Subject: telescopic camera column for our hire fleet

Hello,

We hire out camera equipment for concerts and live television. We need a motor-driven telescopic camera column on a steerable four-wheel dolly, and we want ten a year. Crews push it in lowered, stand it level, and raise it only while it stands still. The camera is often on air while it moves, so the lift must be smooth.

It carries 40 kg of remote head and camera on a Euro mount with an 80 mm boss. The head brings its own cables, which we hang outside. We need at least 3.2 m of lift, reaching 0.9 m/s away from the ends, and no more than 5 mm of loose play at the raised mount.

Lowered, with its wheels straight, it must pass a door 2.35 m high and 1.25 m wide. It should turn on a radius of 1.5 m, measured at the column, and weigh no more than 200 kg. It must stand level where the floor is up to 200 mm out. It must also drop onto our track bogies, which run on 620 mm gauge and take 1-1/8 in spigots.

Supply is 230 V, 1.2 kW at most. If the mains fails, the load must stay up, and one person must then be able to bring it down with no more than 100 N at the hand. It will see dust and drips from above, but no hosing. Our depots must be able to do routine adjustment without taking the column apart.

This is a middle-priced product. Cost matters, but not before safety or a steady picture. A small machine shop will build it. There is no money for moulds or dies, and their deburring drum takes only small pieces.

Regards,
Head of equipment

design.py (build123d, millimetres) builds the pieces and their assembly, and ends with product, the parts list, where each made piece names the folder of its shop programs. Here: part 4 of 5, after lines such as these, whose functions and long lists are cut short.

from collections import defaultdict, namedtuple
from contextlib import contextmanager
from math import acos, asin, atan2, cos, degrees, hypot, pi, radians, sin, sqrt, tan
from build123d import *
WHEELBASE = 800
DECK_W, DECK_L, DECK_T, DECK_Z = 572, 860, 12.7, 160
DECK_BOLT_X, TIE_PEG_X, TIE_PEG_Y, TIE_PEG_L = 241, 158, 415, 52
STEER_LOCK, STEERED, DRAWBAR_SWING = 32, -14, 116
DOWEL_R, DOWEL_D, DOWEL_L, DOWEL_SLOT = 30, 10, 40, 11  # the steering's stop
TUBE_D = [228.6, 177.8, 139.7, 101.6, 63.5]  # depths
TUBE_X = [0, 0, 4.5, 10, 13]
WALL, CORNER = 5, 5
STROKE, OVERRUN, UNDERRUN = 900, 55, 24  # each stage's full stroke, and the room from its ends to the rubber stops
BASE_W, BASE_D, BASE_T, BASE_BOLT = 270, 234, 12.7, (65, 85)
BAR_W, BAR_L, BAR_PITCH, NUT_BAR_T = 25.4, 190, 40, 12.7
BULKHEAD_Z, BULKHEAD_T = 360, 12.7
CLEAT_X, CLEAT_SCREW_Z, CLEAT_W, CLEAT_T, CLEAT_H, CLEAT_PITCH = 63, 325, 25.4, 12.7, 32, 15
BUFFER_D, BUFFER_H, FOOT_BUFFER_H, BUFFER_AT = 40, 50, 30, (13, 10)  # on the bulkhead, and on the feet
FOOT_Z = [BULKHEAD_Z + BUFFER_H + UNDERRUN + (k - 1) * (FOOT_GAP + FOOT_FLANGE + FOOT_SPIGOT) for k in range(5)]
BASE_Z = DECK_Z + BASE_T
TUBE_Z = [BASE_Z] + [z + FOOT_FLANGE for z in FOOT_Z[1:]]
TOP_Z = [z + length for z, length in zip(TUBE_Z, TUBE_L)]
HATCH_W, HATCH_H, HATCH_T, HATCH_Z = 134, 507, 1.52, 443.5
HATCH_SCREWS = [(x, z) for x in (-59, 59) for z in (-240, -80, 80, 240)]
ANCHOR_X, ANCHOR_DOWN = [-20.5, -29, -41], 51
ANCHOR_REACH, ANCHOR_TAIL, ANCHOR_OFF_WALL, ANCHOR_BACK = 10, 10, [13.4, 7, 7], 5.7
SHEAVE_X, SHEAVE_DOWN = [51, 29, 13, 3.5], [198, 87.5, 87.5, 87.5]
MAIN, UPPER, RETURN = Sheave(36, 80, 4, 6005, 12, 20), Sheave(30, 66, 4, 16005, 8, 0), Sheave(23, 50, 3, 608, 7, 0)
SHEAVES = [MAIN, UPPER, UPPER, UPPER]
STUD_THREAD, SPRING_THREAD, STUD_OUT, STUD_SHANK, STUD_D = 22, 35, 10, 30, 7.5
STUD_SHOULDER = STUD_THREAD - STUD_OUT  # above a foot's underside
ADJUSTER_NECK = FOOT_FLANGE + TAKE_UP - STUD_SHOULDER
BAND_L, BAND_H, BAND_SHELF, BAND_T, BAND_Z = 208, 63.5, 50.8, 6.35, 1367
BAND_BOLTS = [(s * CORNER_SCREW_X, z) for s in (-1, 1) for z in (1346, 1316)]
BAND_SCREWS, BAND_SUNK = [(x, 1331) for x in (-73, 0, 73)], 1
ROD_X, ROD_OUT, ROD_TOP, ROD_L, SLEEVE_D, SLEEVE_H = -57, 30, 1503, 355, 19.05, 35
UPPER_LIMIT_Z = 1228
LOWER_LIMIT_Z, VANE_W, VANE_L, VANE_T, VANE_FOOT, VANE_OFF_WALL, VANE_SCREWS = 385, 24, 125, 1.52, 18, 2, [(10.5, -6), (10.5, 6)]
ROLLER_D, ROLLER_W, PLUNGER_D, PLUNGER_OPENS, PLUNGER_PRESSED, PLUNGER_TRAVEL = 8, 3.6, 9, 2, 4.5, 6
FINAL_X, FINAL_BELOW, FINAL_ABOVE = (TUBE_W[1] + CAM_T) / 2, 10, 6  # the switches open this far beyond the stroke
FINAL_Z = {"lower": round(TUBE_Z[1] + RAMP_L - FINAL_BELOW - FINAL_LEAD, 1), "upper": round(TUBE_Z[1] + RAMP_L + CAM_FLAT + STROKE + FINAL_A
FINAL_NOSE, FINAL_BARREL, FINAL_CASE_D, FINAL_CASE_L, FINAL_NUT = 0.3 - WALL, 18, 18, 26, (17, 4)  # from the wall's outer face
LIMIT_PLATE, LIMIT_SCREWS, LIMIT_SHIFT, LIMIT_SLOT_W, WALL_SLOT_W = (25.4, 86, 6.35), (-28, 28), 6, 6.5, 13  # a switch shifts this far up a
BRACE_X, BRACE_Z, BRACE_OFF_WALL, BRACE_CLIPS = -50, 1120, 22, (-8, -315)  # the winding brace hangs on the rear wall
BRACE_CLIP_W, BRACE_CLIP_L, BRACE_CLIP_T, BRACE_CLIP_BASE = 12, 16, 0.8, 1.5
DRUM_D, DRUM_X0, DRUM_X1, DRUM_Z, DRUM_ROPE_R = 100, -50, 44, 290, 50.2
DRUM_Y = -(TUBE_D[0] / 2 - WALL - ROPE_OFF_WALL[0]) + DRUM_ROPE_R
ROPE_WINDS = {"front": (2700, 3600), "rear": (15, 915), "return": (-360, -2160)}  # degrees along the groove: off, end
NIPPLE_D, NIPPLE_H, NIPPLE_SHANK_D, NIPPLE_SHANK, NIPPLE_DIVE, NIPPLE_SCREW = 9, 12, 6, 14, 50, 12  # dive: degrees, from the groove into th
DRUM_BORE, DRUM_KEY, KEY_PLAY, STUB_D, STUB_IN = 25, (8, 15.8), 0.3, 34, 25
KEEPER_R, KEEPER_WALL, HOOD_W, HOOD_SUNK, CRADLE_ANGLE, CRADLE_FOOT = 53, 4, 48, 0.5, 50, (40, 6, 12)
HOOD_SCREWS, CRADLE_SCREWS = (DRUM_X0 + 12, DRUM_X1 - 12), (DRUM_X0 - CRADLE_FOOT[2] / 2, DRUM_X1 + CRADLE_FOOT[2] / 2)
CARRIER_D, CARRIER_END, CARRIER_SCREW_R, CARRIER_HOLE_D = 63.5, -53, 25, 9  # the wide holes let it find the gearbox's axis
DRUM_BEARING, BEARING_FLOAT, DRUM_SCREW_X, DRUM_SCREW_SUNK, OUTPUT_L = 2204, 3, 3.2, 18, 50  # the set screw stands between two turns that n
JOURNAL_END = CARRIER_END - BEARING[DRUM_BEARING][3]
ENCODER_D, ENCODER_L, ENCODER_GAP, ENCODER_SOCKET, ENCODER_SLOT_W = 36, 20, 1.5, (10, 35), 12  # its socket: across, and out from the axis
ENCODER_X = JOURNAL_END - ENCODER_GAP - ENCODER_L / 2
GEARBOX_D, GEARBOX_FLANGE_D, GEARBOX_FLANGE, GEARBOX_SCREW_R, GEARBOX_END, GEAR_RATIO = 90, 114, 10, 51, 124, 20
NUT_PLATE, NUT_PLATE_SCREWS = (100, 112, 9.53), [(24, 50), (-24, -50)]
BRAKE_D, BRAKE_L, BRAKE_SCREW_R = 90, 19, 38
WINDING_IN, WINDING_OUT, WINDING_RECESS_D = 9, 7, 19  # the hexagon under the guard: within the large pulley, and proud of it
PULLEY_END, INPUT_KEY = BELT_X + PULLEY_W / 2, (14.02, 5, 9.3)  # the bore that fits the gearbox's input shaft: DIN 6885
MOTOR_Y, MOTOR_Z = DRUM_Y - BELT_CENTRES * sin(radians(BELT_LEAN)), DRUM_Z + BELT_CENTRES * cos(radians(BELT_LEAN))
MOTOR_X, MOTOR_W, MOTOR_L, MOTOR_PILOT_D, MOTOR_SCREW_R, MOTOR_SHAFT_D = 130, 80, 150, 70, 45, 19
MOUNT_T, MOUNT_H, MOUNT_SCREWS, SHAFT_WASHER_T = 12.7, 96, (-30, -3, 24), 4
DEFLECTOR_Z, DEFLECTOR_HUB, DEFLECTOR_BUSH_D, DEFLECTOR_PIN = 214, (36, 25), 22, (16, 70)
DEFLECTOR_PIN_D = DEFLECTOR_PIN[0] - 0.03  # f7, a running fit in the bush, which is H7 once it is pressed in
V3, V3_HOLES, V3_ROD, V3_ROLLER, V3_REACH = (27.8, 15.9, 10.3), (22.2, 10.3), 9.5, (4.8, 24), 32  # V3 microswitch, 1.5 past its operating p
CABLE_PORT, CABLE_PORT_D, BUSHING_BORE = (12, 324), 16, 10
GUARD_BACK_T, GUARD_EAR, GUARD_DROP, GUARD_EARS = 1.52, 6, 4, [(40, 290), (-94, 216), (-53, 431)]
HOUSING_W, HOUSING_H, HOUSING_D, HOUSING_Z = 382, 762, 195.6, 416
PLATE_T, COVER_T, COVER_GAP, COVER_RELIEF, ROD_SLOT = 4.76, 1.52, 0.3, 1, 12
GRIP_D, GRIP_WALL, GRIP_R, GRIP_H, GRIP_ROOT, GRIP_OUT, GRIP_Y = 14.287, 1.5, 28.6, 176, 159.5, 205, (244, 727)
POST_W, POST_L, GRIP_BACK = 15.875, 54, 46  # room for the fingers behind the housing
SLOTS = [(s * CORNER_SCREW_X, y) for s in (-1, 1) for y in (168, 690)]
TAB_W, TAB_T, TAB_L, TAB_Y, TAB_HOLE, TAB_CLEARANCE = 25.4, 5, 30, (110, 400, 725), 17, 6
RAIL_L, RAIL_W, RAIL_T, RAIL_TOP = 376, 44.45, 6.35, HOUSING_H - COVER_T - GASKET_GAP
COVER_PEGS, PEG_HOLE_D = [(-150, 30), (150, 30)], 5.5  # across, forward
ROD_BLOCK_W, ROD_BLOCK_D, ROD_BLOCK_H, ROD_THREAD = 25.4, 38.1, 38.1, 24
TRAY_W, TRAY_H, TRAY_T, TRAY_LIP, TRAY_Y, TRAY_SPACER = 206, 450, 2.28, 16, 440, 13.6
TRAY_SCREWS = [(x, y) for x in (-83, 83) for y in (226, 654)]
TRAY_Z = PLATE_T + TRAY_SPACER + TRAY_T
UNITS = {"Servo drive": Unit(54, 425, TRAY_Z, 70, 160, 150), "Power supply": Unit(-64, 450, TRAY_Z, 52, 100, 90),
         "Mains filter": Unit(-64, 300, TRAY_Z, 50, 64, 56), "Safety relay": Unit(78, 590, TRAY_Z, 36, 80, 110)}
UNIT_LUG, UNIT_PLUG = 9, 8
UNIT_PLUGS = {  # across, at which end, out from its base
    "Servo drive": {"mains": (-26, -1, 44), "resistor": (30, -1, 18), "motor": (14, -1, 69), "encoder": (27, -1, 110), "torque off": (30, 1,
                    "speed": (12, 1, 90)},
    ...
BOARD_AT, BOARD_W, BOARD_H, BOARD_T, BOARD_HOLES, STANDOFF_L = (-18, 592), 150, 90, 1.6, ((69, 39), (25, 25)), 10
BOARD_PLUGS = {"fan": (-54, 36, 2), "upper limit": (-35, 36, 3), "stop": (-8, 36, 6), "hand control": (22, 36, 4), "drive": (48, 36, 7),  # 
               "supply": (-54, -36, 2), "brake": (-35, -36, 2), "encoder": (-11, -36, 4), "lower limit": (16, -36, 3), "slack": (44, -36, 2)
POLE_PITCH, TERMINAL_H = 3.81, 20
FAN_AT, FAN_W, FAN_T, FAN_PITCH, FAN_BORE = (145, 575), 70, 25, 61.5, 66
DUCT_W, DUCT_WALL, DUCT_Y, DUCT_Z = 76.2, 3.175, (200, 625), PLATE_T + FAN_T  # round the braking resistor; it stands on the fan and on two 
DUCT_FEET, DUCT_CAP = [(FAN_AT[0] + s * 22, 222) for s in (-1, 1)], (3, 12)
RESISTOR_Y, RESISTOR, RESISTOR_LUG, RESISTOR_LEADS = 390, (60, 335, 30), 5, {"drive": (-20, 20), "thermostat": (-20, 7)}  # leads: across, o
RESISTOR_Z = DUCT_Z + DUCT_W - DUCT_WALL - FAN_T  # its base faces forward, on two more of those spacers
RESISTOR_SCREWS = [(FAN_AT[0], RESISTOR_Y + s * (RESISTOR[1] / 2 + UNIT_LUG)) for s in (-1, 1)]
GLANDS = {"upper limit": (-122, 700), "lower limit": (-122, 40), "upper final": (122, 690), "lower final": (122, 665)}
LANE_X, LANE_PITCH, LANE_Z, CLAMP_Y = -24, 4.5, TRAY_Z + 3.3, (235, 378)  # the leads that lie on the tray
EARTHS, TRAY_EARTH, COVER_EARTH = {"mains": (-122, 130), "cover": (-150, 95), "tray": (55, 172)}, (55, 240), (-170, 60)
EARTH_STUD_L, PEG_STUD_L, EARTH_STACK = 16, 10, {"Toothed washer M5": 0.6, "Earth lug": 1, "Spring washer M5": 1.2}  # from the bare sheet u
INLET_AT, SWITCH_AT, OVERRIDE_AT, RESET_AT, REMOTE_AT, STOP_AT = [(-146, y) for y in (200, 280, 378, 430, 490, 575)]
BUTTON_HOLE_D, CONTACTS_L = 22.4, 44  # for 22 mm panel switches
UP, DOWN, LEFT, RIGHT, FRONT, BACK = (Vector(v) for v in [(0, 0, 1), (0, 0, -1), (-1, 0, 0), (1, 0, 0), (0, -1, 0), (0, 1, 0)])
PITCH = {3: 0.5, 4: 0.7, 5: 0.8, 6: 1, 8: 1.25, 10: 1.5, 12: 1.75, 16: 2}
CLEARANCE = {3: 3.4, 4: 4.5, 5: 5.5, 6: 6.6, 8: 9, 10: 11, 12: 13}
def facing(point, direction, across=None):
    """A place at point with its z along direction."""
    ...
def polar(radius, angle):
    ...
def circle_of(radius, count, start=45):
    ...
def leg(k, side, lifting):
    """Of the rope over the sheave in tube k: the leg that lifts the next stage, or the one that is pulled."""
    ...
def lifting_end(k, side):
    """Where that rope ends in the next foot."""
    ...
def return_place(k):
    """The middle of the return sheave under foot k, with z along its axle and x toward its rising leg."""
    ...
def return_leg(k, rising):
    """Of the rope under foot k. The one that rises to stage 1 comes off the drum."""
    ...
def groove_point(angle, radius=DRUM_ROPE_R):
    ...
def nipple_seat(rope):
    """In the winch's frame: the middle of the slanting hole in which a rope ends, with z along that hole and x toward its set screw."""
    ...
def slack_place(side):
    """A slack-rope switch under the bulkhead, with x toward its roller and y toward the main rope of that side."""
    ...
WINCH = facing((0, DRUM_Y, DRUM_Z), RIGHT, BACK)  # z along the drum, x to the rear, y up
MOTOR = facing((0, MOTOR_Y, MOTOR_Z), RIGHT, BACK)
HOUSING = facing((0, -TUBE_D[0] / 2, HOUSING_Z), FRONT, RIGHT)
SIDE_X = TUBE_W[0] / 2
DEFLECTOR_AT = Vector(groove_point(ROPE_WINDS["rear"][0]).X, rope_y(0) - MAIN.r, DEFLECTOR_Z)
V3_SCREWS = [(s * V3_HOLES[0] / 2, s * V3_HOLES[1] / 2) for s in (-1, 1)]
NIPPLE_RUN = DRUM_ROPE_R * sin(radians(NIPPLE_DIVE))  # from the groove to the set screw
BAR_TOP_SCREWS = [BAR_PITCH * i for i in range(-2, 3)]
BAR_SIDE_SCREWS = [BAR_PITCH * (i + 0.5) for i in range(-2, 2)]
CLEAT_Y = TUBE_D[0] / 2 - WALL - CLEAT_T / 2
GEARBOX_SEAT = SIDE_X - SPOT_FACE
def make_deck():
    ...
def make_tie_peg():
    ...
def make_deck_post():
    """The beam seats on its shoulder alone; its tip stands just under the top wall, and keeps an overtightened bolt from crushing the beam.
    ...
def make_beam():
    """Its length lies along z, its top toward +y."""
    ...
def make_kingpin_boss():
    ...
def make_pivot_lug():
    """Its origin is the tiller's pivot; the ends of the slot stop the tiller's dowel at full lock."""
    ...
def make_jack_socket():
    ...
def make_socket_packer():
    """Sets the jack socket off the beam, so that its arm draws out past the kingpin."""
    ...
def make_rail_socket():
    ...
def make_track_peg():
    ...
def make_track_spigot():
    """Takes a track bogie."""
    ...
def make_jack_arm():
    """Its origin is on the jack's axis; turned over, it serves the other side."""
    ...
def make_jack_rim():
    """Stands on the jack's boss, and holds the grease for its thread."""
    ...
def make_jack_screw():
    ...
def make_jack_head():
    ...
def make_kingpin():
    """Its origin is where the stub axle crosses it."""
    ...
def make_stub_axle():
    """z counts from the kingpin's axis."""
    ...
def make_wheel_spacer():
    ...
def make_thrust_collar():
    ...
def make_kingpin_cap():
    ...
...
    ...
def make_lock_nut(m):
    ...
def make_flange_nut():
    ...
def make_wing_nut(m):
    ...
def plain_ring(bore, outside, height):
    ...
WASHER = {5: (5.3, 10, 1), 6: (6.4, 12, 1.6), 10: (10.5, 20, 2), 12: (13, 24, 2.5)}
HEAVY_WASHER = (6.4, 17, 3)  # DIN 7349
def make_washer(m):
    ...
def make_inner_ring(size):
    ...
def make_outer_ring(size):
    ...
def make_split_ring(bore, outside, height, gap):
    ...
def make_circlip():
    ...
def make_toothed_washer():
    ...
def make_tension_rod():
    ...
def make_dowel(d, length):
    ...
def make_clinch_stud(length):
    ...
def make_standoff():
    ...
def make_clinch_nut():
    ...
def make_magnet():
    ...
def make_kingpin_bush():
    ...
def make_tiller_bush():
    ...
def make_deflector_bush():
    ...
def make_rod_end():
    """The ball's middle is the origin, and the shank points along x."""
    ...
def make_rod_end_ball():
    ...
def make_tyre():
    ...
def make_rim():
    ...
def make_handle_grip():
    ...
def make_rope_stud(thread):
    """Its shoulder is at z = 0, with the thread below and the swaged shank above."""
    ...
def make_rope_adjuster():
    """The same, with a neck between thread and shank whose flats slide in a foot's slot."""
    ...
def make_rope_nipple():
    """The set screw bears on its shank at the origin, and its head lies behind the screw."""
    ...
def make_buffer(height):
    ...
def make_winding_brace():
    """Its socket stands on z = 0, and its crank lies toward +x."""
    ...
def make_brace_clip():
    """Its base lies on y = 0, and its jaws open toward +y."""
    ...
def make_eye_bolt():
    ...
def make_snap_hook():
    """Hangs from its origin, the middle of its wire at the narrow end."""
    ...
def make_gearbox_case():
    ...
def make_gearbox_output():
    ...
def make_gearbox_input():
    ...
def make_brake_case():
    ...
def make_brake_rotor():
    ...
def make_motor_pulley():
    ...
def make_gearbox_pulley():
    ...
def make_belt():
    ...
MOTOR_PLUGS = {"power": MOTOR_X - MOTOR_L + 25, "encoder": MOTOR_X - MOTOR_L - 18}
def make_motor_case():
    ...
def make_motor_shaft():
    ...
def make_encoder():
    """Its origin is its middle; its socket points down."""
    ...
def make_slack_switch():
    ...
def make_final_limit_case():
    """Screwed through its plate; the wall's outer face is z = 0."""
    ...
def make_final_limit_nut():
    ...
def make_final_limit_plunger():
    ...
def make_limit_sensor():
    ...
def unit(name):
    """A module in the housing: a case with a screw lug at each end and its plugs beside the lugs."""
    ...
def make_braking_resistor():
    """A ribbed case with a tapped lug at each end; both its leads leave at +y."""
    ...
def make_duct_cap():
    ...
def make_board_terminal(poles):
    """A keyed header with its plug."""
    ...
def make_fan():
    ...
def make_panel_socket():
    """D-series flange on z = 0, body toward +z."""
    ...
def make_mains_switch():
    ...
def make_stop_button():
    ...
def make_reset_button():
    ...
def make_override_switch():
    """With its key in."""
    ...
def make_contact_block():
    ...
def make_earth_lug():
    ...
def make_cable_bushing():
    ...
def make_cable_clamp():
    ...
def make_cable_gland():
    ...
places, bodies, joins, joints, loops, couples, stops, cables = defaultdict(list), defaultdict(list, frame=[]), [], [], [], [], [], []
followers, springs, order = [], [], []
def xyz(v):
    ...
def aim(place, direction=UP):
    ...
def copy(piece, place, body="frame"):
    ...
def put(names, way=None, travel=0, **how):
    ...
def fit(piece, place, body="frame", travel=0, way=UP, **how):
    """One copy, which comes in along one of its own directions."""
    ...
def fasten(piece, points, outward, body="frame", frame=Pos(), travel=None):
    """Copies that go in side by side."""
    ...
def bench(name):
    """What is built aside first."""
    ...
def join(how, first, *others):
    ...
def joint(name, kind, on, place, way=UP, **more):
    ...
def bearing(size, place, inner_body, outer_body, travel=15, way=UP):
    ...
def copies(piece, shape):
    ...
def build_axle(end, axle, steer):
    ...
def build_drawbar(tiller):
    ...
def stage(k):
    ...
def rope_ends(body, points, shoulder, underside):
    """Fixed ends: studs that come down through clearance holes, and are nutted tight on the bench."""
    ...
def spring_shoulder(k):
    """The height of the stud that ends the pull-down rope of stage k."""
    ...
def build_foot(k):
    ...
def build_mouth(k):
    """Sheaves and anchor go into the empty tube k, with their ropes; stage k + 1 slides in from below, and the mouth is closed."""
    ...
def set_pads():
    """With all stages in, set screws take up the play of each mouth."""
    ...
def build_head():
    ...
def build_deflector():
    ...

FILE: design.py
def build_winch():
    under = BULKHEAD_Z - BULKHEAD_T
    with bench("bulkhead"):
        fit("Bulkhead", Pos(0, 0, under))
        for i, j in ((-1, -1), (1, -1), (-1, 1), (1, 1)):
            fit("Bulkhead cleat", cleat := Pos(i * CLEAT_X, j * CLEAT_Y, under), "frame", 10, DOWN)
            fasten("Cap screw M5x25", [(s * CLEAT_PITCH / 2, 0, BULKHEAD_T) for s in (-1, 1)], UP, frame=cleat)
        stops.append({"joint": "lift", "at": -UNDERRUN, "between": ["Foot 1-1", fit("Buffer", Pos(*BUFFER_AT, BULKHEAD_Z), "frame", 25)]})
        rope_ends("frame", [leg(1, side, False) for side in (1, -1)], BULKHEAD_Z, under)
        fit("Drum hood", WINCH, "frame", 20, FRONT)
        fasten("Countersunk screw M4x14", [(0, KEEPER_R + HOOD_SUNK, z) for z in HOOD_SCREWS], FRONT, frame=WINCH)
        for side in (1, -1):
            fit("Slack switch", slack_place(side), "frame", 20)
            fasten("Button screw M3x16", [(*p, V3[2]) for p in V3_SCREWS], UP, frame=slack_place(side))
    put(["@bulkhead"], DOWN, 260)
    for side in (1, -1):
        fasten("Countersunk screw M6x20", [(s * CLEAT_X, -side * TUBE_D[0] / 2, CLEAT_SCREW_Z) for s in (-1, 1)], FRONT * side)
    fit("Nut plate", WINCH * Pos(0, 0, SIDE_X - WALL - NUT_PLATE[2]), "frame", 180, FRONT)
    fasten("Countersunk screw M4x14", [(*p, GEARBOX_SEAT) for p in NUT_PLATE_SCREWS], UP, frame=WINCH)
    with bench("bearing carrier"):
        fit("Bearing carrier", WINCH)
        fit("Drum encoder", WINCH * Pos(0, 0, ENCODER_X), "frame", 40, DOWN)  # set to its gap from the measured tube
        fasten("Set screw M5x12", [(ENCODER_D / 2 + 12, 0, ENCODER_X)], RIGHT, frame=WINCH)
    with bench("drum"):
        drum = fit("Drum", WINCH, "drum")
        journal = fit("Drum journal", WINCH, "drum", 30, DOWN)
        join("glue", journal, fit("Encoder magnet", WINCH * Pos(0, 0, JOURNAL_END), "drum", 8, DOWN))
        for rope in ROPE_WINDS:
            fit("Rope nipple", seat := WINCH * nipple_seat(rope), "drum", NIPPLE_RUN + NIPPLE_H + 15, DOWN)
            fasten("Set screw M6x12", [(NIPPLE_SHANK_D / 2 + NIPPLE_SCREW, 0, 0)], RIGHT, "drum", seat)
        join("press", journal, drum, bearing(DRUM_BEARING, WINCH * Pos(0, 0, JOURNAL_END), "drum", "frame", 25, DOWN)[0])
        put(["@bearing carrier"], LEFT, 25)
    put(["@drum"], path=[[2, 0, 0], [0, 0, -190]])
    carrier_screws = circle_of(CARRIER_SCREW_R, 4)  # they are tightened last, when the drum turns freely on the gearbox's shaft
    fasten("Heavy washer M6", [(*p, -SIDE_X) for p in carrier_screws], DOWN, frame=WINCH)
    fasten("Button screw M6x20", [(*p, -SIDE_X - HEAVY_WASHER[2]) for p in carrier_screws], DOWN, frame=WINCH)
    joint("drum", "hinge", "frame", WINCH)
    for s in (-1, 1):
        fit("Nut bar", facing((s * (SIDE_X - WALL - NUT_BAR_T / 2), 0, BASE_Z + BAR_W / 2), FRONT * s, RIGHT * s), "frame", 30, FRONT)
        fit("Foot bar", facing((s * (SIDE_X + BAR_W / 2), 0, BASE_Z + BAR_W / 2), FRONT * s, RIGHT * s), "frame", 20, RIGHT)
        fasten("Button screw M8x45", [(s * (SIDE_X + BAR_W), y, BASE_Z + BAR_W / 2) for y in BAR_SIDE_SCREWS], RIGHT * s)
    with bench("base"):
        fit("Base plate", Pos(0, 0, DECK_Z))
        fit("Drum cradle", WINCH, "frame", 20, BACK)
        fasten("Cap screw M5x16", [(x, DRUM_Y, BASE_Z + CRADLE_FOOT[1]) for x in CRADLE_SCREWS], UP)
        build_deflector()
    put(["@base"], DOWN, 150)
    fasten("Cap screw M8x35", [(s * (SIDE_X + BAR_W / 2), y, BASE_Z + BAR_W) for s in (-1, 1) for y in BAR_TOP_SCREWS], UP)
    put([copy("Gearbox case", WINCH), copy("Gearbox output", WINCH, "drum"), copy("Gearbox input", WINCH, "gearbox input")], RIGHT, 110)
    fasten("Cap screw M6x25", [(*p, SIDE_X + GEARBOX_FLANGE) for p in circle_of(GEARBOX_SCREW_R, 4)], UP, frame=WINCH)
    fasten("Set screw M6x12", [(DRUM_KEY[1] - KEY_PLAY + NIPPLE_SCREW, 0, DRUM_SCREW_X)], RIGHT, "drum", WINCH, DRUM_D / 2)  # through the hatch
    join("press", "Fixed tube-1", fit("Cable bushing", facing((SIDE_X, *CABLE_PORT), RIGHT), "frame", 10))
    fit("Guard back", WINCH * Pos(0, 0, SIDE_X), "frame", 80)
    put([copy("Brake case", WINCH), copy("Brake rotor", WINCH, "gearbox input")], RIGHT, 50)
    fasten("Cap screw M4x20", [(*p, GEARBOX_END + BRAKE_L - 5) for p in circle_of(BRAKE_SCREW_R, 3)], UP, frame=WINCH, travel=35)
    fit_pulley("Gearbox pulley", WINCH, "gearbox input")
    joint("gearbox input", "hinge", "frame", WINCH * Pos(0, 0, GEARBOX_END))
    couples.append({"follows": "drum", "drive": "lift", "ratio": degrees(1 / DRUM_ROPE_R), "cable": True})
    couples.append({"follows": "gearbox input", "drive": "drum", "ratio": GEAR_RATIO, "between": ["Gearbox input-1", "Gearbox output-1"], "unit": True})


def fit_pulley(piece, axis, body):
    fit(piece, axis, body, 40)
    if body == "gearbox input":
        fit("Winding hexagon", axis * Pos(0, 0, PULLEY_END - WINDING_IN), body, 15)
    washer, thickness = ("Shaft washer", SHAFT_WASHER_T) if body == "motor" else ("Heavy washer M6", HEAVY_WASHER[2])
    fit(washer, axis * Pos(0, 0, PULLEY_END), body, 10)
    fasten("Button screw M6x16", [(0, 0, PULLEY_END + thickness)], UP, body, axis)


def fit_earth(sheet, place, z):
    """A clinch stud through a sheet that is z thick. Its toothed washer bites into bare metal, and its spring washer and lock nut keep the lug tight."""
    join("press", sheet, fit("Earth stud", place, "frame", EARTH_STUD_L + 2, DOWN))
    for piece, thickness in [*EARTH_STACK.items(), ("Lock nut M5", 0)]:
        fit(piece, place * Pos(0, 0, z), "frame", EARTH_STUD_L)
        z += thickness


def fit_final_limits():
    for end, z in FINAL_Z.items():
        name, place, plate = f"{end} final limit", facing((FINAL_X, TUBE_D[0] / 2, z), BACK, RIGHT), LIMIT_PLATE[2]
        with bench(name):  # on the cam's flat it is screwed in until it opens, then two and a half turns more, and locked
            put(pair := [copy("Final limit case", place), copy("Final limit plunger", place, name)])
            fit("Final limit nut", place * Pos(0, 0, plate), "frame", 30, DOWN)
            fit("Limit plate", place, "frame", 25, DOWN)
        put([f"@{name}"], BACK, 20)
        fasten("Washer M5", [(0, y, plate) for y in LIMIT_SCREWS], UP, frame=place)
        fasten("Cap screw M5x12", [(0, y, plate + WASHER[5][2]) for y in LIMIT_SCREWS], UP, frame=place)
        joint(name, "slide", "frame", place, range=[0, PLUNGER_TRAVEL])
        stops.extend({"joint": name, "at": at, "between": pair} for at in (0, PLUNGER_TRAVEL))
        followers.append({"joint": name, "between": [pair[1], "Limit cam-1"], "toward": -1})


def stow_brace():
    wall = Pos(BRACE_X, TUBE_D[0] / 2, BRACE_Z)
    clips = [fit("Brace clip", wall * Pos(0, 0, z), "frame", 10, BACK) for z in BRACE_CLIPS]
    fasten("Button screw M4x6", [(0, BRACE_CLIP_BASE, z) for z in BRACE_CLIPS], BACK, frame=wall, travel=35)
    join("clamp", fit("Winding brace", wall * Pos(0, BRACE_OFF_WALL, 0), "frame", 30, BACK), *clips)


def fit_resistor():
    """In its duct, which touches the back plate only through the fan's plastic frame and two stainless spacers."""
    with bench("duct"):
        duct = fit("Resistor duct", HOUSING * facing((FAN_AT[0], 0, DUCT_Z + DUCT_W / 2), BACK, RIGHT))
        fit("Braking resistor", HOUSING * facing((FAN_AT[0], RESISTOR_Y, RESISTOR_Z), DOWN, RIGHT), "frame", DUCT_Y[1] - DUCT_Y[0], BACK)
        for at, end in zip(RESISTOR_SCREWS, (FRONT, BACK)):
            fit("Heat spacer", HOUSING * Pos(*at, RESISTOR_Z), "frame", 70, end)
        fasten("Cap screw M4x35", [(*p, DUCT_Z + DUCT_W) for p in RESISTOR_SCREWS], UP, frame=HOUSING)
    fit("Fan", HOUSING * Pos(*FAN_AT, PLATE_T), "frame", 20)
    fasten("Heat spacer", [(*p, PLATE_T) for p in DUCT_FEET], UP, frame=HOUSING)
    put(["@duct"], FRONT, 50)
    fasten("Cap screw M4x35", [(*p, 0) for p in fan_screws() + DUCT_FEET], DOWN, frame=HOUSING)
    join("press", duct, fit("Duct cap", HOUSING * facing((FAN_AT[0], DUCT_Y[1], DUCT_Z + DUCT_W / 2), BACK, RIGHT), "frame", 20))


def build_housing():
    band = facing((0, -TUBE_D[0] / 2, BAND_Z), RIGHT, FRONT)
    fit("Hanger band", band, "frame", 20, RIGHT)
    fasten("Button screw M5x12", [(x, -TUBE_D[0] / 2 - BAND_T, z) for x, z in BAND_BOLTS], FRONT)
    fasten("Countersunk screw M4x10", [(x, -TUBE_D[0] / 2 - BAND_T + BAND_SUNK, z) for x, z in BAND_SCREWS], FRONT)
    for z in (UPPER_LIMIT_Z, LOWER_LIMIT_Z):
        fit("Limit sensor", facing((-SIDE_X, 0, z), LEFT, BACK), "frame", 10)
    fit_final_limits()
    stow_brace()
    fit("Hatch", hatch := facing((0, TUBE_D[0] / 2, HATCH_Z), BACK, LEFT), "frame", 10)
    fasten("Button screw M4x6", [(*p, HATCH_T) for p in HATCH_SCREWS], UP, frame=hatch)
    with bench("back plate"):
        plate = fit("Back plate", HOUSING)
        for s in (-1, 1):  # MIG fillets
            for y in GRIP_Y:
                root = HOUSING * Pos(s * GRIP_ROOT, y, 0) * Rot(0, 0, 90 - 90 * s)
                posts = [fit("Handle post", root * Pos(-POST_W / 2, end * GRIP_H / 2, -POST_L), "frame", 20, DOWN) for end in (-1, 1)]
                join("weld", plate, *posts)
                join("weld", fit("Loop handle", root * Pos(0, 0, -GRIP_BACK), "frame", 20, RIGHT), *posts)
            join("weld", plate, *[fit("Cover tab", HOUSING * facing((s * (HOUSING_W / 2 - COVER_T), y, PLATE_T), BACK * s, LEFT * s), "frame", 20, BACK) for y in TAB_Y])
        rail = fit("Top rail", HOUSING * facing((0, RAIL_TOP - RAIL_T / 2, PLATE_T + RAIL_W / 2), LEFT, UP), "frame", 20, RIGHT)
        join("weld", plate, rail, block := fit("Rod block", HOUSING * Pos(ROD_X, RAIL_TOP - RAIL_T - ROD_BLOCK_H / 2, PLATE_T), "frame", 50))
        join("weld", rail, block)  # all round, watertight
        join("glue", rail, fit("Cover gasket", HOUSING * facing((0, RAIL_TOP, PLATE_T), BACK, RIGHT), "frame", 10))
        for at in EARTHS.values():
            fit_earth(plate, HOUSING * Pos(*at, 0), PLATE_T)
        fit_resistor()
        with bench("motor"):
            fit("Motor mount", MOTOR * Pos(0, 0, MOTOR_X))
            put([copy("Motor case", MOTOR), copy("Motor shaft", MOTOR, "motor")], LEFT, 50)
            fasten("Cap screw M5x20", [(*p, MOTOR_X - 9) for p in circle_of(MOTOR_SCREW_R, 4)], DOWN, frame=MOTOR)
            fit_pulley("Motor pulley", MOTOR, "motor")
        put(["@motor"], FRONT, 50)
        fasten("Cap screw M6x20", [(MOTOR_X + MOUNT_T / 2, MOTOR_Z - HOUSING_Z + y, 0) for y in MOUNT_SCREWS], DOWN, frame=HOUSING)
        for piece, at in (("Mains inlet", INLET_AT), ("Hand control socket", REMOTE_AT), ("Mains switch", SWITCH_AT)):
            fit(piece, HOUSING * Pos(*at, 0), "frame", 50, DOWN)
        fasten("Cap screw M3x8", [(*p, -2.5) for p in panel_screws()], DOWN, frame=HOUSING)
        for piece, at in (("Stop button", STOP_AT), ("Reset button", RESET_AT), ("Override switch", OVERRIDE_AT)):
            fit(piece, HOUSING * Pos(*at, 0), "frame", 25, DOWN)
            fit(f"{piece.split()[0]} contacts", HOUSING * Pos(*at, PLATE_T), "frame", 25)
        fasten("Cable gland", [(*at, 0) for at in GLANDS.values()], DOWN, frame=HOUSING)
    put(["@back plate"], FRONT, 100)
    fasten("Washer M5", [(*p, PLATE_T) for p in SLOTS], UP, frame=HOUSING)
    fasten("Cap screw M5x12", [(*p, PLATE_T + WASHER[5][2]) for p in SLOTS], UP, frame=HOUSING)
    rod = Pos(ROD_X, -TUBE_D[0] / 2 - ROD_OUT, 0)
    fit("Tension rod", rod * Pos(0, 0, ROD_TOP), "frame", ROD_L)
    for piece, z in (("Rod sleeve", 0), ("Washer M10", SLEEVE_H), ("Nut M10", SLEEVE_H + 2), ("Lock nut M10", SLEEVE_H + 2 + NUT_H[10])):
        fit(piece, rod * Pos(0, 0, BAND_Z + z), "frame", 145)
    fit("Belt", WINCH, in_place="wound")
    joint("motor", "hinge", "frame", MOTOR * Pos(0, 0, MOTOR_X))
    couples.append({"follows": "motor", "drive": "gearbox input", "between": ["Motor pulley-1", "Gearbox pulley-1"], "belt": "Belt-1"})
    fit("Belt guard", WINCH, "frame", 90)
    fasten("Cap screw M4x12", [(SIDE_X + GUARD_BACK_T + GUARD_EAR, y, z) for y, z in GUARD_EARS], RIGHT)
    with bench("tray"):
        tray = fit("Tray", HOUSING * Pos(0, TRAY_Y, TRAY_Z - TRAY_T))
        join("press", tray, *fasten("Standoff", [(*p, TRAY_Z - TRAY_T) for p in board_screws()], UP, frame=HOUSING))
        join("press", tray, *fasten("Clinch nut", [(*p, TRAY_Z - TRAY_T) for p in unit_screws()], DOWN, frame=HOUSING))
        fit_earth(tray, HOUSING * Pos(*TRAY_EARTH, TRAY_Z - TRAY_T), TRAY_T)
        join("glue", tray, *[fit("Cable clamp", HOUSING * Pos(LANE_X, y, TRAY_Z), "frame", 10) for y in CLAMP_Y])
        with bench("controller"):
            board = fit("Controller board", face := HOUSING * Pos(*BOARD_AT, TRAY_Z - TRAY_T + STANDOFF_L))
            join("solder", board, *[fit(f"Terminal {poles}P", face * Pos(x, y, BOARD_T), "frame", 10) for x, y, poles in BOARD_PLUGS.values()])
        put(["@controller"], FRONT, 20)
        fasten("Cap screw M3x8", [(*p, TRAY_Z - TRAY_T + STANDOFF_L + BOARD_T) for p in board_screws()], UP, frame=HOUSING)
        for name, u in UNITS.items():
            fit(name, HOUSING * Pos(u.x, u.y, u.z), "frame", 160)
        fasten("Cap screw M4x8", [(*p, TRAY_Z + 2) for p in unit_screws()], UP, frame=HOUSING)
    fasten("Tray spacer", [(*p, PLATE_T) for p in TRAY_SCREWS], UP, frame=HOUSING)
    put(["@tray"], FRONT, 200)
    fasten("Cap screw M4x20", [(*p, TRAY_Z) for p in TRAY_SCREWS], UP, frame=HOUSING)
    with bench("cover"):
        cover = fit("Cover", HOUSING * Pos(0, HOUSING_H / 2, HOUSING_D))
        fit_earth(cover, HOUSING * facing((COVER_EARTH[0], 0, COVER_EARTH[1]), BACK, LEFT), COVER_T)
        join("press", cover, *[fit("Cover peg", HOUSING * facing((x, HOUSING_H, z), FRONT), "frame", 12, DOWN) for x, z in COVER_PEGS])
    put(["@cover"], path=[[0, 0, RAIL_T + 2], [0, -HOUSING_D - 10, 0]])  # it hangs on its pegs while the screws go in
    for s in (-1, 1):
        fasten("Button screw M5x8", [(s * HOUSING_W / 2, y, PLATE_T + TAB_HOLE) for y in TAB_Y], RIGHT * s, frame=HOUSING)


def cable(d, finish, points):
    cables.append({"d": d, "finish": finish, "through": [[body, xyz(p), xyz(Vector(way).normalized())] for body, p, way in points]})


def over(body, centre, start, toward, radius, angle=180):
    """Points round a sheave, from the direction start by way of toward."""
    turns = [radians(angle * i / 6) for i in range(7)]
    return [(body, Vector(centre) + (start * cos(a) + toward * sin(a)) * radius, toward * cos(a) - start * sin(a)) for a in turns]


def wound(rope):
    """The turns that lie on the drum, and the tail that dives to the rope's nipple."""
    off, end = ROPE_WINDS[rope]
    way, seat = 1 if end > off else -1, WINCH * nipple_seat(rope)
    turns = [*[("frame", a) for a in range(off, end, 12 * way)], ("drum", end - 5 * way)]
    points = [(body, groove_point(a), (groove_point(a + 1) - groove_point(a - 1)) * way) for body, a in turns]
    return points + [("drum", (seat * Pos(0, 0, -back)).position, aim(seat)) for back in (NIPPLE_RUN - 5, NIPPLE_SHANK)]


def reeve_ropes():
    """Pre-stretched galvanised 7 x 19 rope, grade 1960. The three that wind on the drum are of one size, so that they run alike."""
    for k, size in enumerate(SHEAVES):
        for side in (1, -1):
            lifting, pulled = Vector(leg(k, side, True)), Vector(leg(k, side, False))
            centre = (lifting + pulled) / 2 + UP * (TOP_Z[k] - SHEAVE_DOWN[k])
            way = [(stage(k + 1), (*lifting_end(k, side), FOOT_Z[k + 1] + STUD_SHOULDER + ADJUSTER_NECK * (k < 2) + STUD_SHANK), UP),
                   *over(stage(k), centre, (lifting - pulled).normalized(), UP, size.r)]
            if k:
                shoulder = FOOT_Z[k - 1] + STUD_SHOULDER + ADJUSTER_NECK if k > 1 else BULKHEAD_Z
                way += [(stage(k + 1), pulled + UP * FOOT_Z[k + 1], DOWN), (stage(k - 1), pulled + UP * (shoulder + STUD_SHANK), DOWN)]
            elif side == 1:
                way += wound("front")
            else:
                way += over("frame", DEFLECTOR_AT, BACK, DOWN, size.r, 180 - ROPE_WINDS["rear"][0]) + wound("rear")
            cable(size.rope, "zinc steel", way)
        end = (f"tensioner {k + 1}", Vector(return_leg(k, True)) + UP * (spring_shoulder(k + 1) - STUD_SHANK))
        if k:
            place = return_place(k)
            start = (stage(k - 1), Vector(return_leg(k, False)) + UP * (TOP_Z[k - 1] - ANCHOR_DOWN - ANCHOR_TAIL - STUD_SHANK), DOWN)
            cable(RETURN.rope, "zinc steel", [start, *over(stage(k), place.position, aim(place, LEFT), DOWN, RETURN.r), (*end, UP)])
        else:
            cable(size.rope, "zinc steel", [(*end, DOWN), *wound("return")])


def lead(d, *corners, finish="black rubber"):
    """An electric cable in straight runs, bent at 3.2 diameters."""
    corners = [Vector(p) for p in corners]
    ways = [(b - a).normalized() for a, b in zip(corners, corners[1:])]
    points = [("frame", corners[0], ways[0])]
    for corner, before, after in zip(corners[1:], ways, ways[1:]):
        back = max(3.2 * d * tan(radians(before.get_angle(after)) / 2), 2)
        points += [("frame", corner - before * back, before), ("frame", corner + after * back, after)]
    cable(d, finish, points + [("frame", corners[-1], ways[-1])])


def inside(*points):
    """Points of the housing's own frame."""
    return [(HOUSING * Pos(*p)).position for p in points]


def plug(name, which, out):
    """A module's plug, and a point that far in front of it."""
    u, (x, end, z) = UNITS[name], UNIT_PLUGS[name][which]
    return inside(*[(u.x + x, u.y + end * (u.h / 2 + UNIT_PLUG + more), u.z + z) for more in ((0, out) if out else (0,))])


def terminal(which, height):
    x, y, _ = BOARD_PLUGS[which]
    return inside(*[(BOARD_AT[0] + x, BOARD_AT[1] + y, z) for z in (TRAY_Z - TRAY_T + STANDOFF_L + BOARD_T + TERMINAL_H, height)])


def wire_up():
    lead(6, *inside((*INLET_AT, 26), (*INLET_AT, 75), (SWITCH_AT[0], SWITCH_AT[1] - 8, 75), (SWITCH_AT[0], SWITCH_AT[1] - 8, 44)))
    lead(6, *inside((SWITCH_AT[0], SWITCH_AT[1] + 8, 44), (SWITCH_AT[0], SWITCH_AT[1] + 8, 110), (-80, 232, 110)), *plug("Mains filter", "in", 28)[::-1])
    (tray_x, tray_y), (cover_x, cover_z), lug = TRAY_EARTH, COVER_EARTH, EARTH_STACK["Toothed washer M5"] + 3
    earths = {"mains": [(INLET_AT[0], INLET_AT[1] - 8, 26), (INLET_AT[0], INLET_AT[1] - 8, 50)],
              "tray": [(tray_x, tray_y + 17, TRAY_Z + lug), (tray_x, tray_y + 36, TRAY_Z + lug), (tray_x, tray_y + 36, 50)],
              "cover": [(cover_x, COVER_T + lug, cover_z + 17), (cover_x, COVER_T + lug, 160), (cover_x, 131, 160)]}  # long enough to lift the cover off
    for which, (x, y) in EARTHS.items():
        lead(3, *inside(*earths[which], (x, y + 36, 50), (x, y + 36, PLATE_T + lug), (x, y + 17, PLATE_T + lug)), finish="green plastic")
    lead(6, *plug("Mains filter", "supply", 0), *plug("Power supply", "mains", 0))
    lead(6, *plug("Mains filter", "drive", 24), *inside((-8, 364, 64), (-12, 312, 64)), *plug("Servo drive", "mains", 25)[::-1])
    end = RESISTOR_Y - RESISTOR[1] / 2 - UNIT_PLUG  # the resistor's leads are silicone, and leave at its cool end
    (x, z), (heat_x, heat_z) = ((FAN_AT[0] + across, RESISTOR_Z - out) for across, out in RESISTOR_LEADS.values())
    lead(5, *plug("Servo drive", "resistor", 90), *inside((84, 205, z), (84, 178, z), (x, 178, z), (x, end, z)))
    lead(4, *inside((heat_x, end, heat_z), (heat_x, 184, heat_z), (97, 184, heat_z), (97, 529, heat_z), (40, 529, heat_z)), *terminal("heat", heat_z)[::-1])
    for which, d, out, y in (("power", 8, 115, 200), ("encoder", 6, 100, 205)):
        x = MOTOR_PLUGS[which]
        lead(d, *plug("Servo drive", "motor" if which == "power" else which, out), (x, MOTOR_Y, HOUSING_Z + y + 20), (x, MOTOR_Y, MOTOR_Z + MOTOR_W / 2 + 16), finish="orange plastic")
    lead(4, *plug("Power supply", "24 V", 14), *terminal("supply", 80)[::-1])
    lead(4, *plug("Safety relay", "board", 40), *inside((-26, 678, 100)), *terminal("stop", 100)[::-1])
    lead(4, *plug("Safety relay", "torque off", 5), *plug("Servo drive", "torque off", 5)[::-1])
    lead(4, *plug("Safety relay", "speed", 0), *plug("Servo drive", "speed", 0))
    panel, contacts = STOP_AT[0], PLATE_T + CONTACTS_L
    lead(4, *inside((*STOP_AT, contacts), (*STOP_AT, 110), (panel, 700, 110), (90, 700, 110)), *plug("Safety relay", "button", 62)[::-1])
    lead(4, *inside((*RESET_AT, contacts), (*RESET_AT, 90), (-170, 455, 90), (-170, 712, 120)), *plug("Safety relay", "reset", 74)[::-1])
    lead(4, *inside((*OVERRIDE_AT, contacts), (*OVERRIDE_AT, 70), (panel, RESET_AT[1] - 10, 70), (panel, RESET_AT[1] - 10, contacts)))
    lead(5, *terminal("drive", 130), *plug("Servo drive", "command", 0))
    lead(5, *inside((*REMOTE_AT, 26), (*REMOTE_AT, 150), (REMOTE_AT[0], 628, 150)), *terminal("hand control", 150)[::-1])
    lead(4, *inside(*[(panel, y, z) for y, z in ((REMOTE_AT[1] + 7, 26), (REMOTE_AT[1] + 7, 70), (STOP_AT[1] - 10, 70), (STOP_AT[1] - 10, contacts))]))
    lead(3, *inside((114, FAN_AT[1] + FAN_W / 2, 17), (114, 677, 17), (-72, 677, 17), (-72, 677, 70)), *terminal("fan", 70)[::-1])
    upper, lower, sensor_x = GLANDS["upper limit"], GLANDS["lower limit"], -SIDE_X - 12
    lead(4, (sensor_x, 0, UPPER_LIMIT_Z - 12), (sensor_x, 0, HOUSING_Z + upper[1]), *inside((*upper, -50), (*upper, 80)), *terminal("upper limit", 80)[::-1])
    for (end, z), way in zip(FINAL_Z.items(), (1, -1)):
        (x, y), behind = GLANDS[which := f"{end} final"], TUBE_D[0] / 2 + FINAL_BARREL + FINAL_CASE_L / 2
        relay = plug("Safety relay", which, y - UNITS["Safety relay"].y - UNITS["Safety relay"].h / 2 - UNIT_PLUG)
        lead(4, (FINAL_X, behind, z + way * FINAL_CASE_D / 2), (FINAL_X, behind, HOUSING_Z + y), (x, behind, HOUSING_Z + y), (x, relay[1].Y, HOUSING_Z + y), *relay[::-1])
    y, z = CABLE_PORT
    front, rear, rear_link = ((slack_place(side) * Pos(-V3[0] / 2 - 6, tab, V3[2] / 2)).position for side, tab in ((1, 0), (-1, 2.5), (-1, -2.5)))
    lead(3, front, (-72, front.Y, front.Z), (-72, 55, front.Z), (56, 55, front.Z), (56, rear_link.Y, front.Z), rear_link)
    lanes = [  # terminal; where the lead leaves its lane; its way on, in the housing's frame and then in the product's
        ("lower limit", lower[1], [(*lower, LANE_Z), (*lower, -50)], [(sensor_x, 0, HOUSING_Z + lower[1]), (sensor_x, 0, LOWER_LIMIT_Z + 12)]),
        ("brake", 191, [(112, 191, LANE_Z), (112, -15, LANE_Z)],
         [(133, -94, 360), (133, DRUM_Y + polar(BRAKE_D / 2, 124)[0], DRUM_Z + polar(BRAKE_D / 2, 124)[1])]),
        ("encoder", 195.5, [(116.5, 195.5, LANE_Z), (116.5, -15, LANE_Z)],
         [(120, -24, 362), (120, y, z + 2.2), (80, y, z + 2.2), (60, 30, z + 2.2), (ENCODER_X, 30, z + 2.2), (ENCODER_X, 30, 228),
          (ENCODER_X, DRUM_Y, 228), (ENCODER_X, DRUM_Y, DRUM_Z - ENCODER_SOCKET[1])]),
        ("slack", 200, [(121, 200, LANE_Z), (121, -15, LANE_Z)], [(126, -24, 360), (126, y, z - 2.2), (72, y, z - 2.2), (72, 50, z - 2.2), (72, rear.Y, rear.Z), rear])]
    for i, (which, turn, within, beyond) in enumerate(lanes):
        x, high = LANE_X + LANE_PITCH * (i - 1.5), 94 - 8 * i
        lead(4, *terminal(which, high), *inside((x, 520, high), (x, 520, LANE_Z), (x, turn, LANE_Z), *within), *beyond)


def thread(d, start, end, male=False, pitch=None):
    return {"male": male, "d": d, "pitch": pitch or PITCH[d], "from": xyz(start), "to": xyz(end)}

if __name__ == "__main__":
    for k in (4, 3, 2, 1):
        with bench(stage(k)):
            fit(f"Stage {k} tube", Pos(TUBE_X[k], 0, TUBE_Z[k]), stage(k))
            if k < 4:
                build_mouth(k)
            build_foot(k)
    with bench("column"):
        fit("Fixed tube", Pos(0, 0, BASE_Z))
        build_mouth(0)
        build_winch()
        set_pads()
        build_head()
    fit("Deck", Pos(0, 0, DECK_Z - DECK_T))
    put([copy("Tie peg", Pos(i * TIE_PEG_X, j * TIE_PEG_Y, DECK_Z - DECK_T)) for i in (-1, 1) for j in (-1, 1)], DOWN, 20)
    front_tiller = build_axle("front", Pos(0, -WHEELBASE / 2, 0), STEERED)
    build_axle("rear", Pos(0, WHEELBASE / 2, 0) * Rot(0, 0, 180), 0)
    put(["@column"], UP, 50)
    feet = [(i * BASE_BOLT[0], j * BASE_BOLT[1]) for i in (-1, 1) for j in (-1, 1)]
    fasten("Washer M10", [(*p, DECK_Z - DECK_T) for p in feet], DOWN)
    fasten("Bolt M10x30", [(*p, DECK_Z - DECK_T - 2) for p in feet], DOWN)
    build_housing()
    build_drawbar(front_tiller)
    reeve_ropes()
    wire_up()

    assembly = Compound(children=[
        *copies("Stage 4 tube", make_stage_4_tube()),  # Stage 4 tube
        *copies("Foot 4", make_foot_4()),  # Foot 4
        *copies("Foot pad", make_foot_pad()),  # Foot pad
        *copies("Rope spring", make_rope_spring()),  # Rope spring
        *copies("Spring stud", make_rope_stud(SPRING_THREAD)),  # Spring stud
        *copies("Rope adjuster", make_rope_adjuster()),  # Rope adjuster
        *copies("Rope stud", make_rope_stud(STUD_THREAD)),  # Rope stud
        *copies("Stop block", make_stop_block()),  # Stop block
        *copies("Stop pad", make_stop_pad()),  # Stop pad
        *copies("Stage 3 tube", make_stage_3_tube()),  # Stage 3 tube
        *copies("Foot 3", make_foot_3()),  # Foot 3
        *copies("Buffer", make_buffer(BUFFER_H)),  # Buffer
        *copies("Foot buffer", make_buffer(FOOT_BUFFER_H)),  # Foot buffer
        *copies("Return bracket", make_return_bracket()),  # Return bracket
        *copies("Return sheave", make_return_sheave()),  # Return sheave
        *copies("Bearing 608 inner ring", make_inner_ring(608)),  # Bearing 608 inner ring
        *copies("Bearing 608 outer ring", make_outer_ring(608)),  # Bearing 608 outer ring
        *copies("Sheave hanger", make_sheave_hanger()),  # Sheave hanger
        *copies("Lifting sheave", make_lifting_sheave()),  # Lifting sheave
        *copies("Bearing 16005 inner ring", make_inner_ring(16005)),  # Bearing 16005 inner ring
        *copies("Bearing 16005 outer ring", make_outer_ring(16005)),  # Bearing 16005 outer ring
        *copies("Circlip", make_circlip()),  # Circlip
        *copies("Mouth frame 4", make_mouth_frame_4()),  # Mouth frame 4
        *copies("Wiper 4", make_wiper_4()),  # Wiper 4
        *copies("Guide pad", make_guide_pad()),  # Guide pad
        *copies("Stage 2 tube", make_stage_2_tube()),  # Stage 2 tube
        *copies("Foot 2", make_foot_2()),  # Foot 2
        *copies("Rope anchor", make_rope_anchor()),  # Rope anchor
        *copies("Mouth frame 3", make_mouth_frame_3()),  # Mouth frame 3
        *copies("Wiper 3", make_wiper_3()),  # Wiper 3
        *copies("Stage 1 tube", make_stage_1_tube()),  # Stage 1 tube
        *copies("Foot 1", make_foot_1()),  # Foot 1
        *copies("Limit vane", make_limit_vane()),  # Limit vane
        *copies("Limit cam", make_limit_cam()),  # Limit cam
        *copies("Mouth frame 2", make_mouth_frame_2()),  # Mouth frame 2
        *copies("Wiper 2", make_wiper_2()),  # Wiper 2
        *copies("Fixed tube", make_fixed_tube()),  # Fixed tube
        *copies("Bulkhead", make_bulkhead()),  # Bulkhead
        *copies("Bulkhead cleat", make_bulkhead_cleat()),  # Bulkhead cleat
        *copies("Nut plate", make_nut_plate()),  # Nut plate
        *copies("Bearing carrier", make_bearing_carrier()),  # Bearing carrier
        *copies("Drum encoder", make_encoder()),  # Drum encoder
        *copies("Bearing 2204 inner ring", make_inner_ring(2204)),  # Bearing 2204 inner ring
        *copies("Bearing 2204 outer ring", make_outer_ring(2204)),  # Bearing 2204 outer ring
        *copies("Bearing 6004 inner ring", make_inner_ring(6004)),  # Bearing 6004 inner ring
        *copies("Bearing 6004 outer ring", make_outer_ring(6004)),  # Bearing 6004 outer ring
        *copies("Drum", make_drum()),  # Drum
        *copies("Drum journal", make_drum_journal()),  # Drum journal
        *copies("Encoder magnet", make_magnet()),  # Encoder magnet
        *copies("Rope nipple", make_rope_nipple()),  # Rope nipple
        *copies("Nut bar", make_nut_bar()),  # Nut bar
        *copies("Foot bar", make_foot_bar()),  # Foot bar
        *copies("Base plate", make_base_plate()),  # Base plate
        *copies("Drum cradle", make_drum_cradle()),  # Drum cradle
        *copies("Drum hood", make_drum_hood()),  # Drum hood
        *copies("Deflector stand", make_deflector_stand()),  # Deflector stand
        *copies("Deflector sheave", make_deflector_sheave()),  # Deflector sheave
        *copies("Deflector bush", make_deflector_bush()),  # Deflector bush
        *copies("Deflector pin", make_dowel(DEFLECTOR_PIN_D, DEFLECTOR_PIN[1])),  # Deflector pin
        *copies("Slack switch", make_slack_switch()),  # Slack switch
        *copies("Gearbox case", make_gearbox_case()),  # Gearbox case
        *copies("Gearbox output", make_gearbox_output()),  # Gearbox output
        *copies("Gearbox input", make_gearbox_input()),  # Gearbox input
        *copies("Cable bushing", make_cable_bushing()),  # Cable bushing
        *copies("Guard back", make_guard_back()),  # Guard back
        *copies("Brake case", make_brake_case()),  # Brake case
        *copies("Brake rotor", make_brake_rotor()),  # Brake rotor
        *copies("Gearbox pulley", make_gearbox_pulley()),  # Gearbox pulley
        *copies("Winding hexagon", make_winding_hexagon()),  # Winding hexagon
        *copies("Shaft washer", make_shaft_washer()),  # Shaft washer
        *copies("Main hanger", make_main_hanger()),  # Main hanger
        *copies("Main sheave", make_main_sheave()),  # Main sheave
        *copies("Bearing 6005 inner ring", make_inner_ring(6005)),  # Bearing 6005 inner ring
        *copies("Bearing 6005 outer ring", make_outer_ring(6005)),  # Bearing 6005 outer ring
        *copies("Main anchor", make_main_anchor()),  # Main anchor
        *copies("Mouth frame 1", make_mouth_frame_1()),  # Mouth frame 1
        *copies("Wiper 1", make_wiper_1()),  # Wiper 1
        *copies("Top plug", make_top_plug()),  # Top plug
        *copies("Head mount", make_head_mount()),  # Head mount
        *copies("Eye bolt", make_eye_bolt()),  # Eye bolt
        *copies("Snap hook", make_snap_hook()),  # Snap hook
        *copies("Deck", make_deck()),  # Deck
        *copies("Tie peg", make_tie_peg()),  # Tie peg
        *copies("Beam", make_beam()),  # Beam
        *copies("Kingpin boss", make_kingpin_boss()),  # Kingpin boss
        *copies("Pivot lug", make_pivot_lug()),  # Pivot lug
        *copies("Socket packer", make_socket_packer()),  # Socket packer
        *copies("Jack socket", make_jack_socket()),  # Jack socket
        *copies("Rail socket", make_rail_socket()),  # Rail socket
        *copies("Kingpin bush", make_kingpin_bush()),  # Kingpin bush
        *copies("Track peg", make_track_peg()),  # Track peg
        *copies("Track spigot", make_track_spigot()),  # Track spigot
        *copies("Jack arm", make_jack_arm()),  # Jack arm
        *copies("Jack rim", make_jack_rim()),  # Jack rim
        *copies("Jack screw", make_jack_screw()),  # Jack screw
        *copies("Jack head", make_jack_head()),  # Jack head
        *copies("Kingpin", make_kingpin()),  # Kingpin
        *copies("Stub axle", make_stub_axle()),  # Stub axle
        *copies("Thrust collar", make_thrust_collar()),  # Thrust collar
        *copies("Steering arm", make_steering_arm()),  # Steering arm
        *copies("Kingpin cap", make_kingpin_cap()),  # Kingpin cap
        *copies("Rim", make_rim()),  # Rim
        *copies("Tyre", make_tyre()),  # Tyre
        *copies("Wheel spacer", make_wheel_spacer()),  # Wheel spacer
        *copies("Tiller", make_tiller()),  # Tiller
        *copies("Tiller bush", make_tiller_bush()),  # Tiller bush
        *copies("Pivot pin", make_pivot_pin()),  # Pivot pin
        *copies("Dowel", make_dowel(DOWEL_D, DOWEL_L)),  # Dowel
        *copies("Pivot cap", make_pivot_cap()),  # Pivot cap
        *copies("Ball spacer", make_ball_spacer()),  # Ball spacer
        *copies("Track rod", make_track_rod()),  # Track rod
        *copies("Rod end", make_rod_end()),  # Rod end
        *copies("Rod end ball", make_rod_end_ball()),  # Rod end ball
        *copies("Lock pin", make_lock_pin()),  # Lock pin
        *copies("Deck post", make_deck_post()),  # Deck post
        *copies("Hanger band", make_hanger_band()),  # Hanger band
        *copies("Limit sensor", make_limit_sensor()),  # Limit sensor
        *copies("Final limit case", make_final_limit_case()),  # Final limit case
        *copies("Final limit plunger", make_final_limit_plunger()),  # Final limit plunger
        *copies("Final limit nut", make_final_limit_nut()),  # Final limit nut
        *copies("Limit plate", make_limit_plate()),  # Limit plate
        *copies("Brace clip", make_brace_clip()),  # Brace clip
        *copies("Winding brace", make_winding_brace()),  # Winding brace
        *copies("Hatch", make_hatch()),  # Hatch
        *copies("Back plate", make_back_plate()),  # Back plate
        *copies("Handle post", make_handle_post()),  # Handle post
        *copies("Loop handle", make_loop_handle()),  # Loop handle
        *copies("Cover tab", make_cover_tab()),  # Cover tab
        *copies("Rod block", make_rod_block()),  # Rod block
        *copies("Top rail", make_top_rail()),  # Top rail
        *copies("Cover gasket", make_cover_gasket()),  # Cover gasket
        *copies("Motor mount", make_motor_mount()),  # Motor mount
        *copies("Motor case", make_motor_case()),  # Motor case
        *copies("Motor shaft", make_motor_shaft()),  # Motor shaft
        *copies("Motor pulley", make_motor_pulley()),  # Motor pulley
        *copies("Fan", make_fan()),  # Fan
        *copies("Mains inlet", make_panel_socket()),  # Mains inlet
        *copies("Hand control socket", make_panel_socket()),  # Hand control socket
        *copies("Mains switch", make_mains_switch()),  # Mains switch
        *copies("Stop button", make_stop_button()),  # Stop button
        *copies("Stop contacts", make_contact_block()),  # Stop contacts
        *copies("Reset button", make_reset_button()),  # Reset button
        *copies("Reset contacts", make_contact_block()),  # Reset contacts
        *copies("Override switch", make_override_switch()),  # Override switch
        *copies("Override contacts", make_contact_block()),  # Override contacts
        *copies("Earth lug", make_earth_lug()),  # Earth lug
        *copies("Cable gland", make_cable_gland()),  # Cable gland
        *copies("Tension rod", make_tension_rod()),  # Tension rod
        *copies("Rod sleeve", make_rod_sleeve()),  # Rod sleeve
        *copies("Belt", make_belt()),  # Belt
        *copies("Belt guard", make_belt_guard()),  # Belt guard
        *copies("Tray", make_tray()),  # Tray
        *copies("Standoff", make_standoff()),  # Standoff
        *copies("Clinch nut", make_clinch_nut()),  # Clinch nut
        *copies("Earth stud", make_clinch_stud(EARTH_STUD_L)),  # Earth stud
        *copies("Cable clamp", make_cable_clamp()),  # Cable clamp
        *copies("Controller board", make_controller_board()),  # Controller board
        *copies("Terminal 2P", make_board_terminal(2)),  # Terminal 2P
        *copies("Terminal 3P", make_board_terminal(3)),  # Terminal 3P
        *copies("Terminal 4P", make_board_terminal(4)),  # Terminal 4P
        *copies("Terminal 6P", make_board_terminal(6)),  # Terminal 6P
        *copies("Terminal 7P", make_board_terminal(7)),  # Terminal 7P
        *copies("Servo drive", unit("Servo drive")),  # Servo drive
        *copies("Power supply", unit("Power supply")),  # Power supply
        *copies("Mains filter", unit("Mains filter")),  # Mains filter
        *copies("Safety relay", unit("Safety relay")),  # Safety relay
        *copies("Braking resistor", make_braking_resistor()),  # Braking resistor
        *copies("Resistor duct", make_resistor_duct()),  # Resistor duct
        *copies("Duct cap", make_duct_cap()),  # Duct cap
        *copies("Heat spacer", plain_ring(CLEARANCE[4], 8, FAN_T)),  # Heat spacer
        *copies("Tray spacer", make_tray_spacer()),  # Tray spacer
        *copies("Cover", make_cover()),  # Cover
        *copies("Cover peg", make_clinch_stud(PEG_STUD_L)),  # Cover peg
        *copies("Drawbar", make_drawbar()),  # Drawbar
        *copies("Drawbar bridge", make_drawbar_bridge()),  # Drawbar bridge
        *copies("Drawbar cheek", make_drawbar_cheek()),  # Drawbar cheek
        *copies("Hinge bush", make_hinge_bush()),  # Hinge bush
        *copies("Drawbar handle", make_drawbar_handle()),  # Drawbar handle
        *copies("Handle grip", make_handle_grip()),  # Handle grip
        *copies("Bolt M8x25", make_bolt(8, 25)),  # Bolt M8x25
        *copies("Bolt M8x35", make_bolt(8, 35)),  # Bolt M8x35
        *copies("Bolt M8x75", make_bolt(8, 75)),  # Bolt M8x75
        *copies("Bolt M10x30", make_bolt(10, 30)),  # Bolt M10x30
        *copies("Bolt M12x130", make_bolt(12, 130)),  # Bolt M12x130
        *copies("Bolt M16x110", make_bolt(16, 110)),  # Bolt M16x110
        *copies("Button screw M3x16", make_button_screw(3, 16)),  # Button screw M3x16
        *copies("Button screw M4x6", make_button_screw(4, 6)),  # Button screw M4x6
        *copies("Button screw M5x8", make_button_screw(5, 8)),  # Button screw M5x8
        *copies("Button screw M5x12", make_button_screw(5, 12)),  # Button screw M5x12
        *copies("Button screw M6x16", make_button_screw(6, 16)),  # Button screw M6x16
        *copies("Button screw M6x20", make_button_screw(6, 20)),  # Button screw M6x20
        *copies("Button screw M8x20", make_button_screw(8, 20)),  # Button screw M8x20
        *copies("Button screw M8x45", make_button_screw(8, 45)),  # Button screw M8x45
        *copies("Cap screw M3x8", make_cap_screw(3, 8)),  # Cap screw M3x8
        *copies("Cap screw M4x8", make_cap_screw(4, 8)),  # Cap screw M4x8
        *copies("Cap screw M4x12", make_cap_screw(4, 12)),  # Cap screw M4x12
        *copies("Cap screw M4x20", make_cap_screw(4, 20)),  # Cap screw M4x20
        *copies("Cap screw M4x35", make_cap_screw(4, 35)),  # Cap screw M4x35
        *copies("Cap screw M5x12", make_cap_screw(5, 12)),  # Cap screw M5x12
        *copies("Cap screw M5x16", make_cap_screw(5, 16)),  # Cap screw M5x16
        *copies("Cap screw M5x20", make_cap_screw(5, 20)),  # Cap screw M5x20
        *copies("Cap screw M5x25", make_cap_screw(5, 25)),  # Cap screw M5x25
        *copies("Cap screw M6x20", make_cap_screw(6, 20)),  # Cap screw M6x20
        *copies("Cap screw M6x25", make_cap_screw(6, 25)),  # Cap screw M6x25
        *copies("Cap screw M8x20", make_cap_screw(8, 20)),  # Cap screw M8x20
        *copies("Cap screw M8x35", make_cap_screw(8, 35)),  # Cap screw M8x35
        *copies("Countersunk screw M4x10", make_countersunk_screw(4, 10)),  # Countersunk screw M4x10
        *copies("Countersunk screw M4x14", make_countersunk_screw(4, 14)),  # Countersunk screw M4x14
        *copies("Countersunk screw M5x16", make_countersunk_screw(5, 16)),  # Countersunk screw M5x16
        *copies("Countersunk screw M5x45", make_countersunk_screw(5, 45)),  # Countersunk screw M5x45
        *copies("Countersunk screw M6x16", make_countersunk_screw(6, 16)),  # Countersunk screw M6x16
        *copies("Countersunk screw M6x20", make_countersunk_screw(6, 20)),  # Countersunk screw M6x20
        *copies("Countersunk screw M6x25", make_countersunk_screw(6, 25)),  # Countersunk screw M6x25
        *copies("Countersunk screw M8x20", make_countersunk_screw(8, 20)),  # Countersunk screw M8x20
        *copies("Flange nut M6", make_flange_nut()),  # Flange nut M6
        *copies("Heavy washer M6", plain_ring(*HEAVY_WASHER)),  # Heavy washer M6
        *copies("Lock nut M5", make_lock_nut(5)),  # Lock nut M5
        *copies("Lock nut M6", make_lock_nut(6)),  # Lock nut M6
        *copies("Lock nut M8", make_lock_nut(8)),  # Lock nut M8
        *copies("Lock nut M10", make_lock_nut(10)),  # Lock nut M10
        *copies("Lock nut M12", make_lock_nut(12)),  # Lock nut M12
        *copies("Lock nut M16", make_lock_nut(16)),  # Lock nut M16
        *copies("Nut M6", make_nut(6)),  # Nut M6
        *copies("Nut M10", make_nut(10)),  # Nut M10
        *copies("Set screw M5x6", make_set_screw(5, 6)),  # Set screw M5x6
        *copies("Set screw M5x10", make_set_screw(5, 10)),  # Set screw M5x10
        *copies("Set screw M5x12", make_set_screw(5, 12)),  # Set screw M5x12
        *copies("Set screw M5x16", make_set_screw(5, 16)),  # Set screw M5x16
        *copies("Set screw M6x12", make_set_screw(6, NIPPLE_SCREW)),  # Set screw M6x12
        *copies("Spring washer M5", make_split_ring(5.1, 9.2, EARTH_STACK["Spring washer M5"], 0.5)),  # Spring washer M5
        *copies("Thin nut M6", make_thin_nut(6)),  # Thin nut M6
        *copies("Thin nut M8", make_thin_nut(8)),  # Thin nut M8
        *copies("Toothed washer M5", make_toothed_washer()),  # Toothed washer M5
        *copies("Washer M5", make_washer(5)),  # Washer M5
        *copies("Washer M6", make_washer(6)),  # Washer M6
        *copies("Washer M10", make_washer(10)),  # Washer M10
        *copies("Washer M12", make_washer(12)),  # Washer M12
        *copies("Wing nut M8", make_wing_nut(8)),  # Wing nut M8
    ])

    BLACK, GREY, ZINC, BRIGHT = "#1d1d1f paint", "#3b3b3c paint", "zinc steel", "aluminium"
    ALUMINIUM, STEEL, SHAFT_STEEL, ACETAL = "aluminium 6061-T6", "mild steel S235", "steel C45", "acetal (POM)"
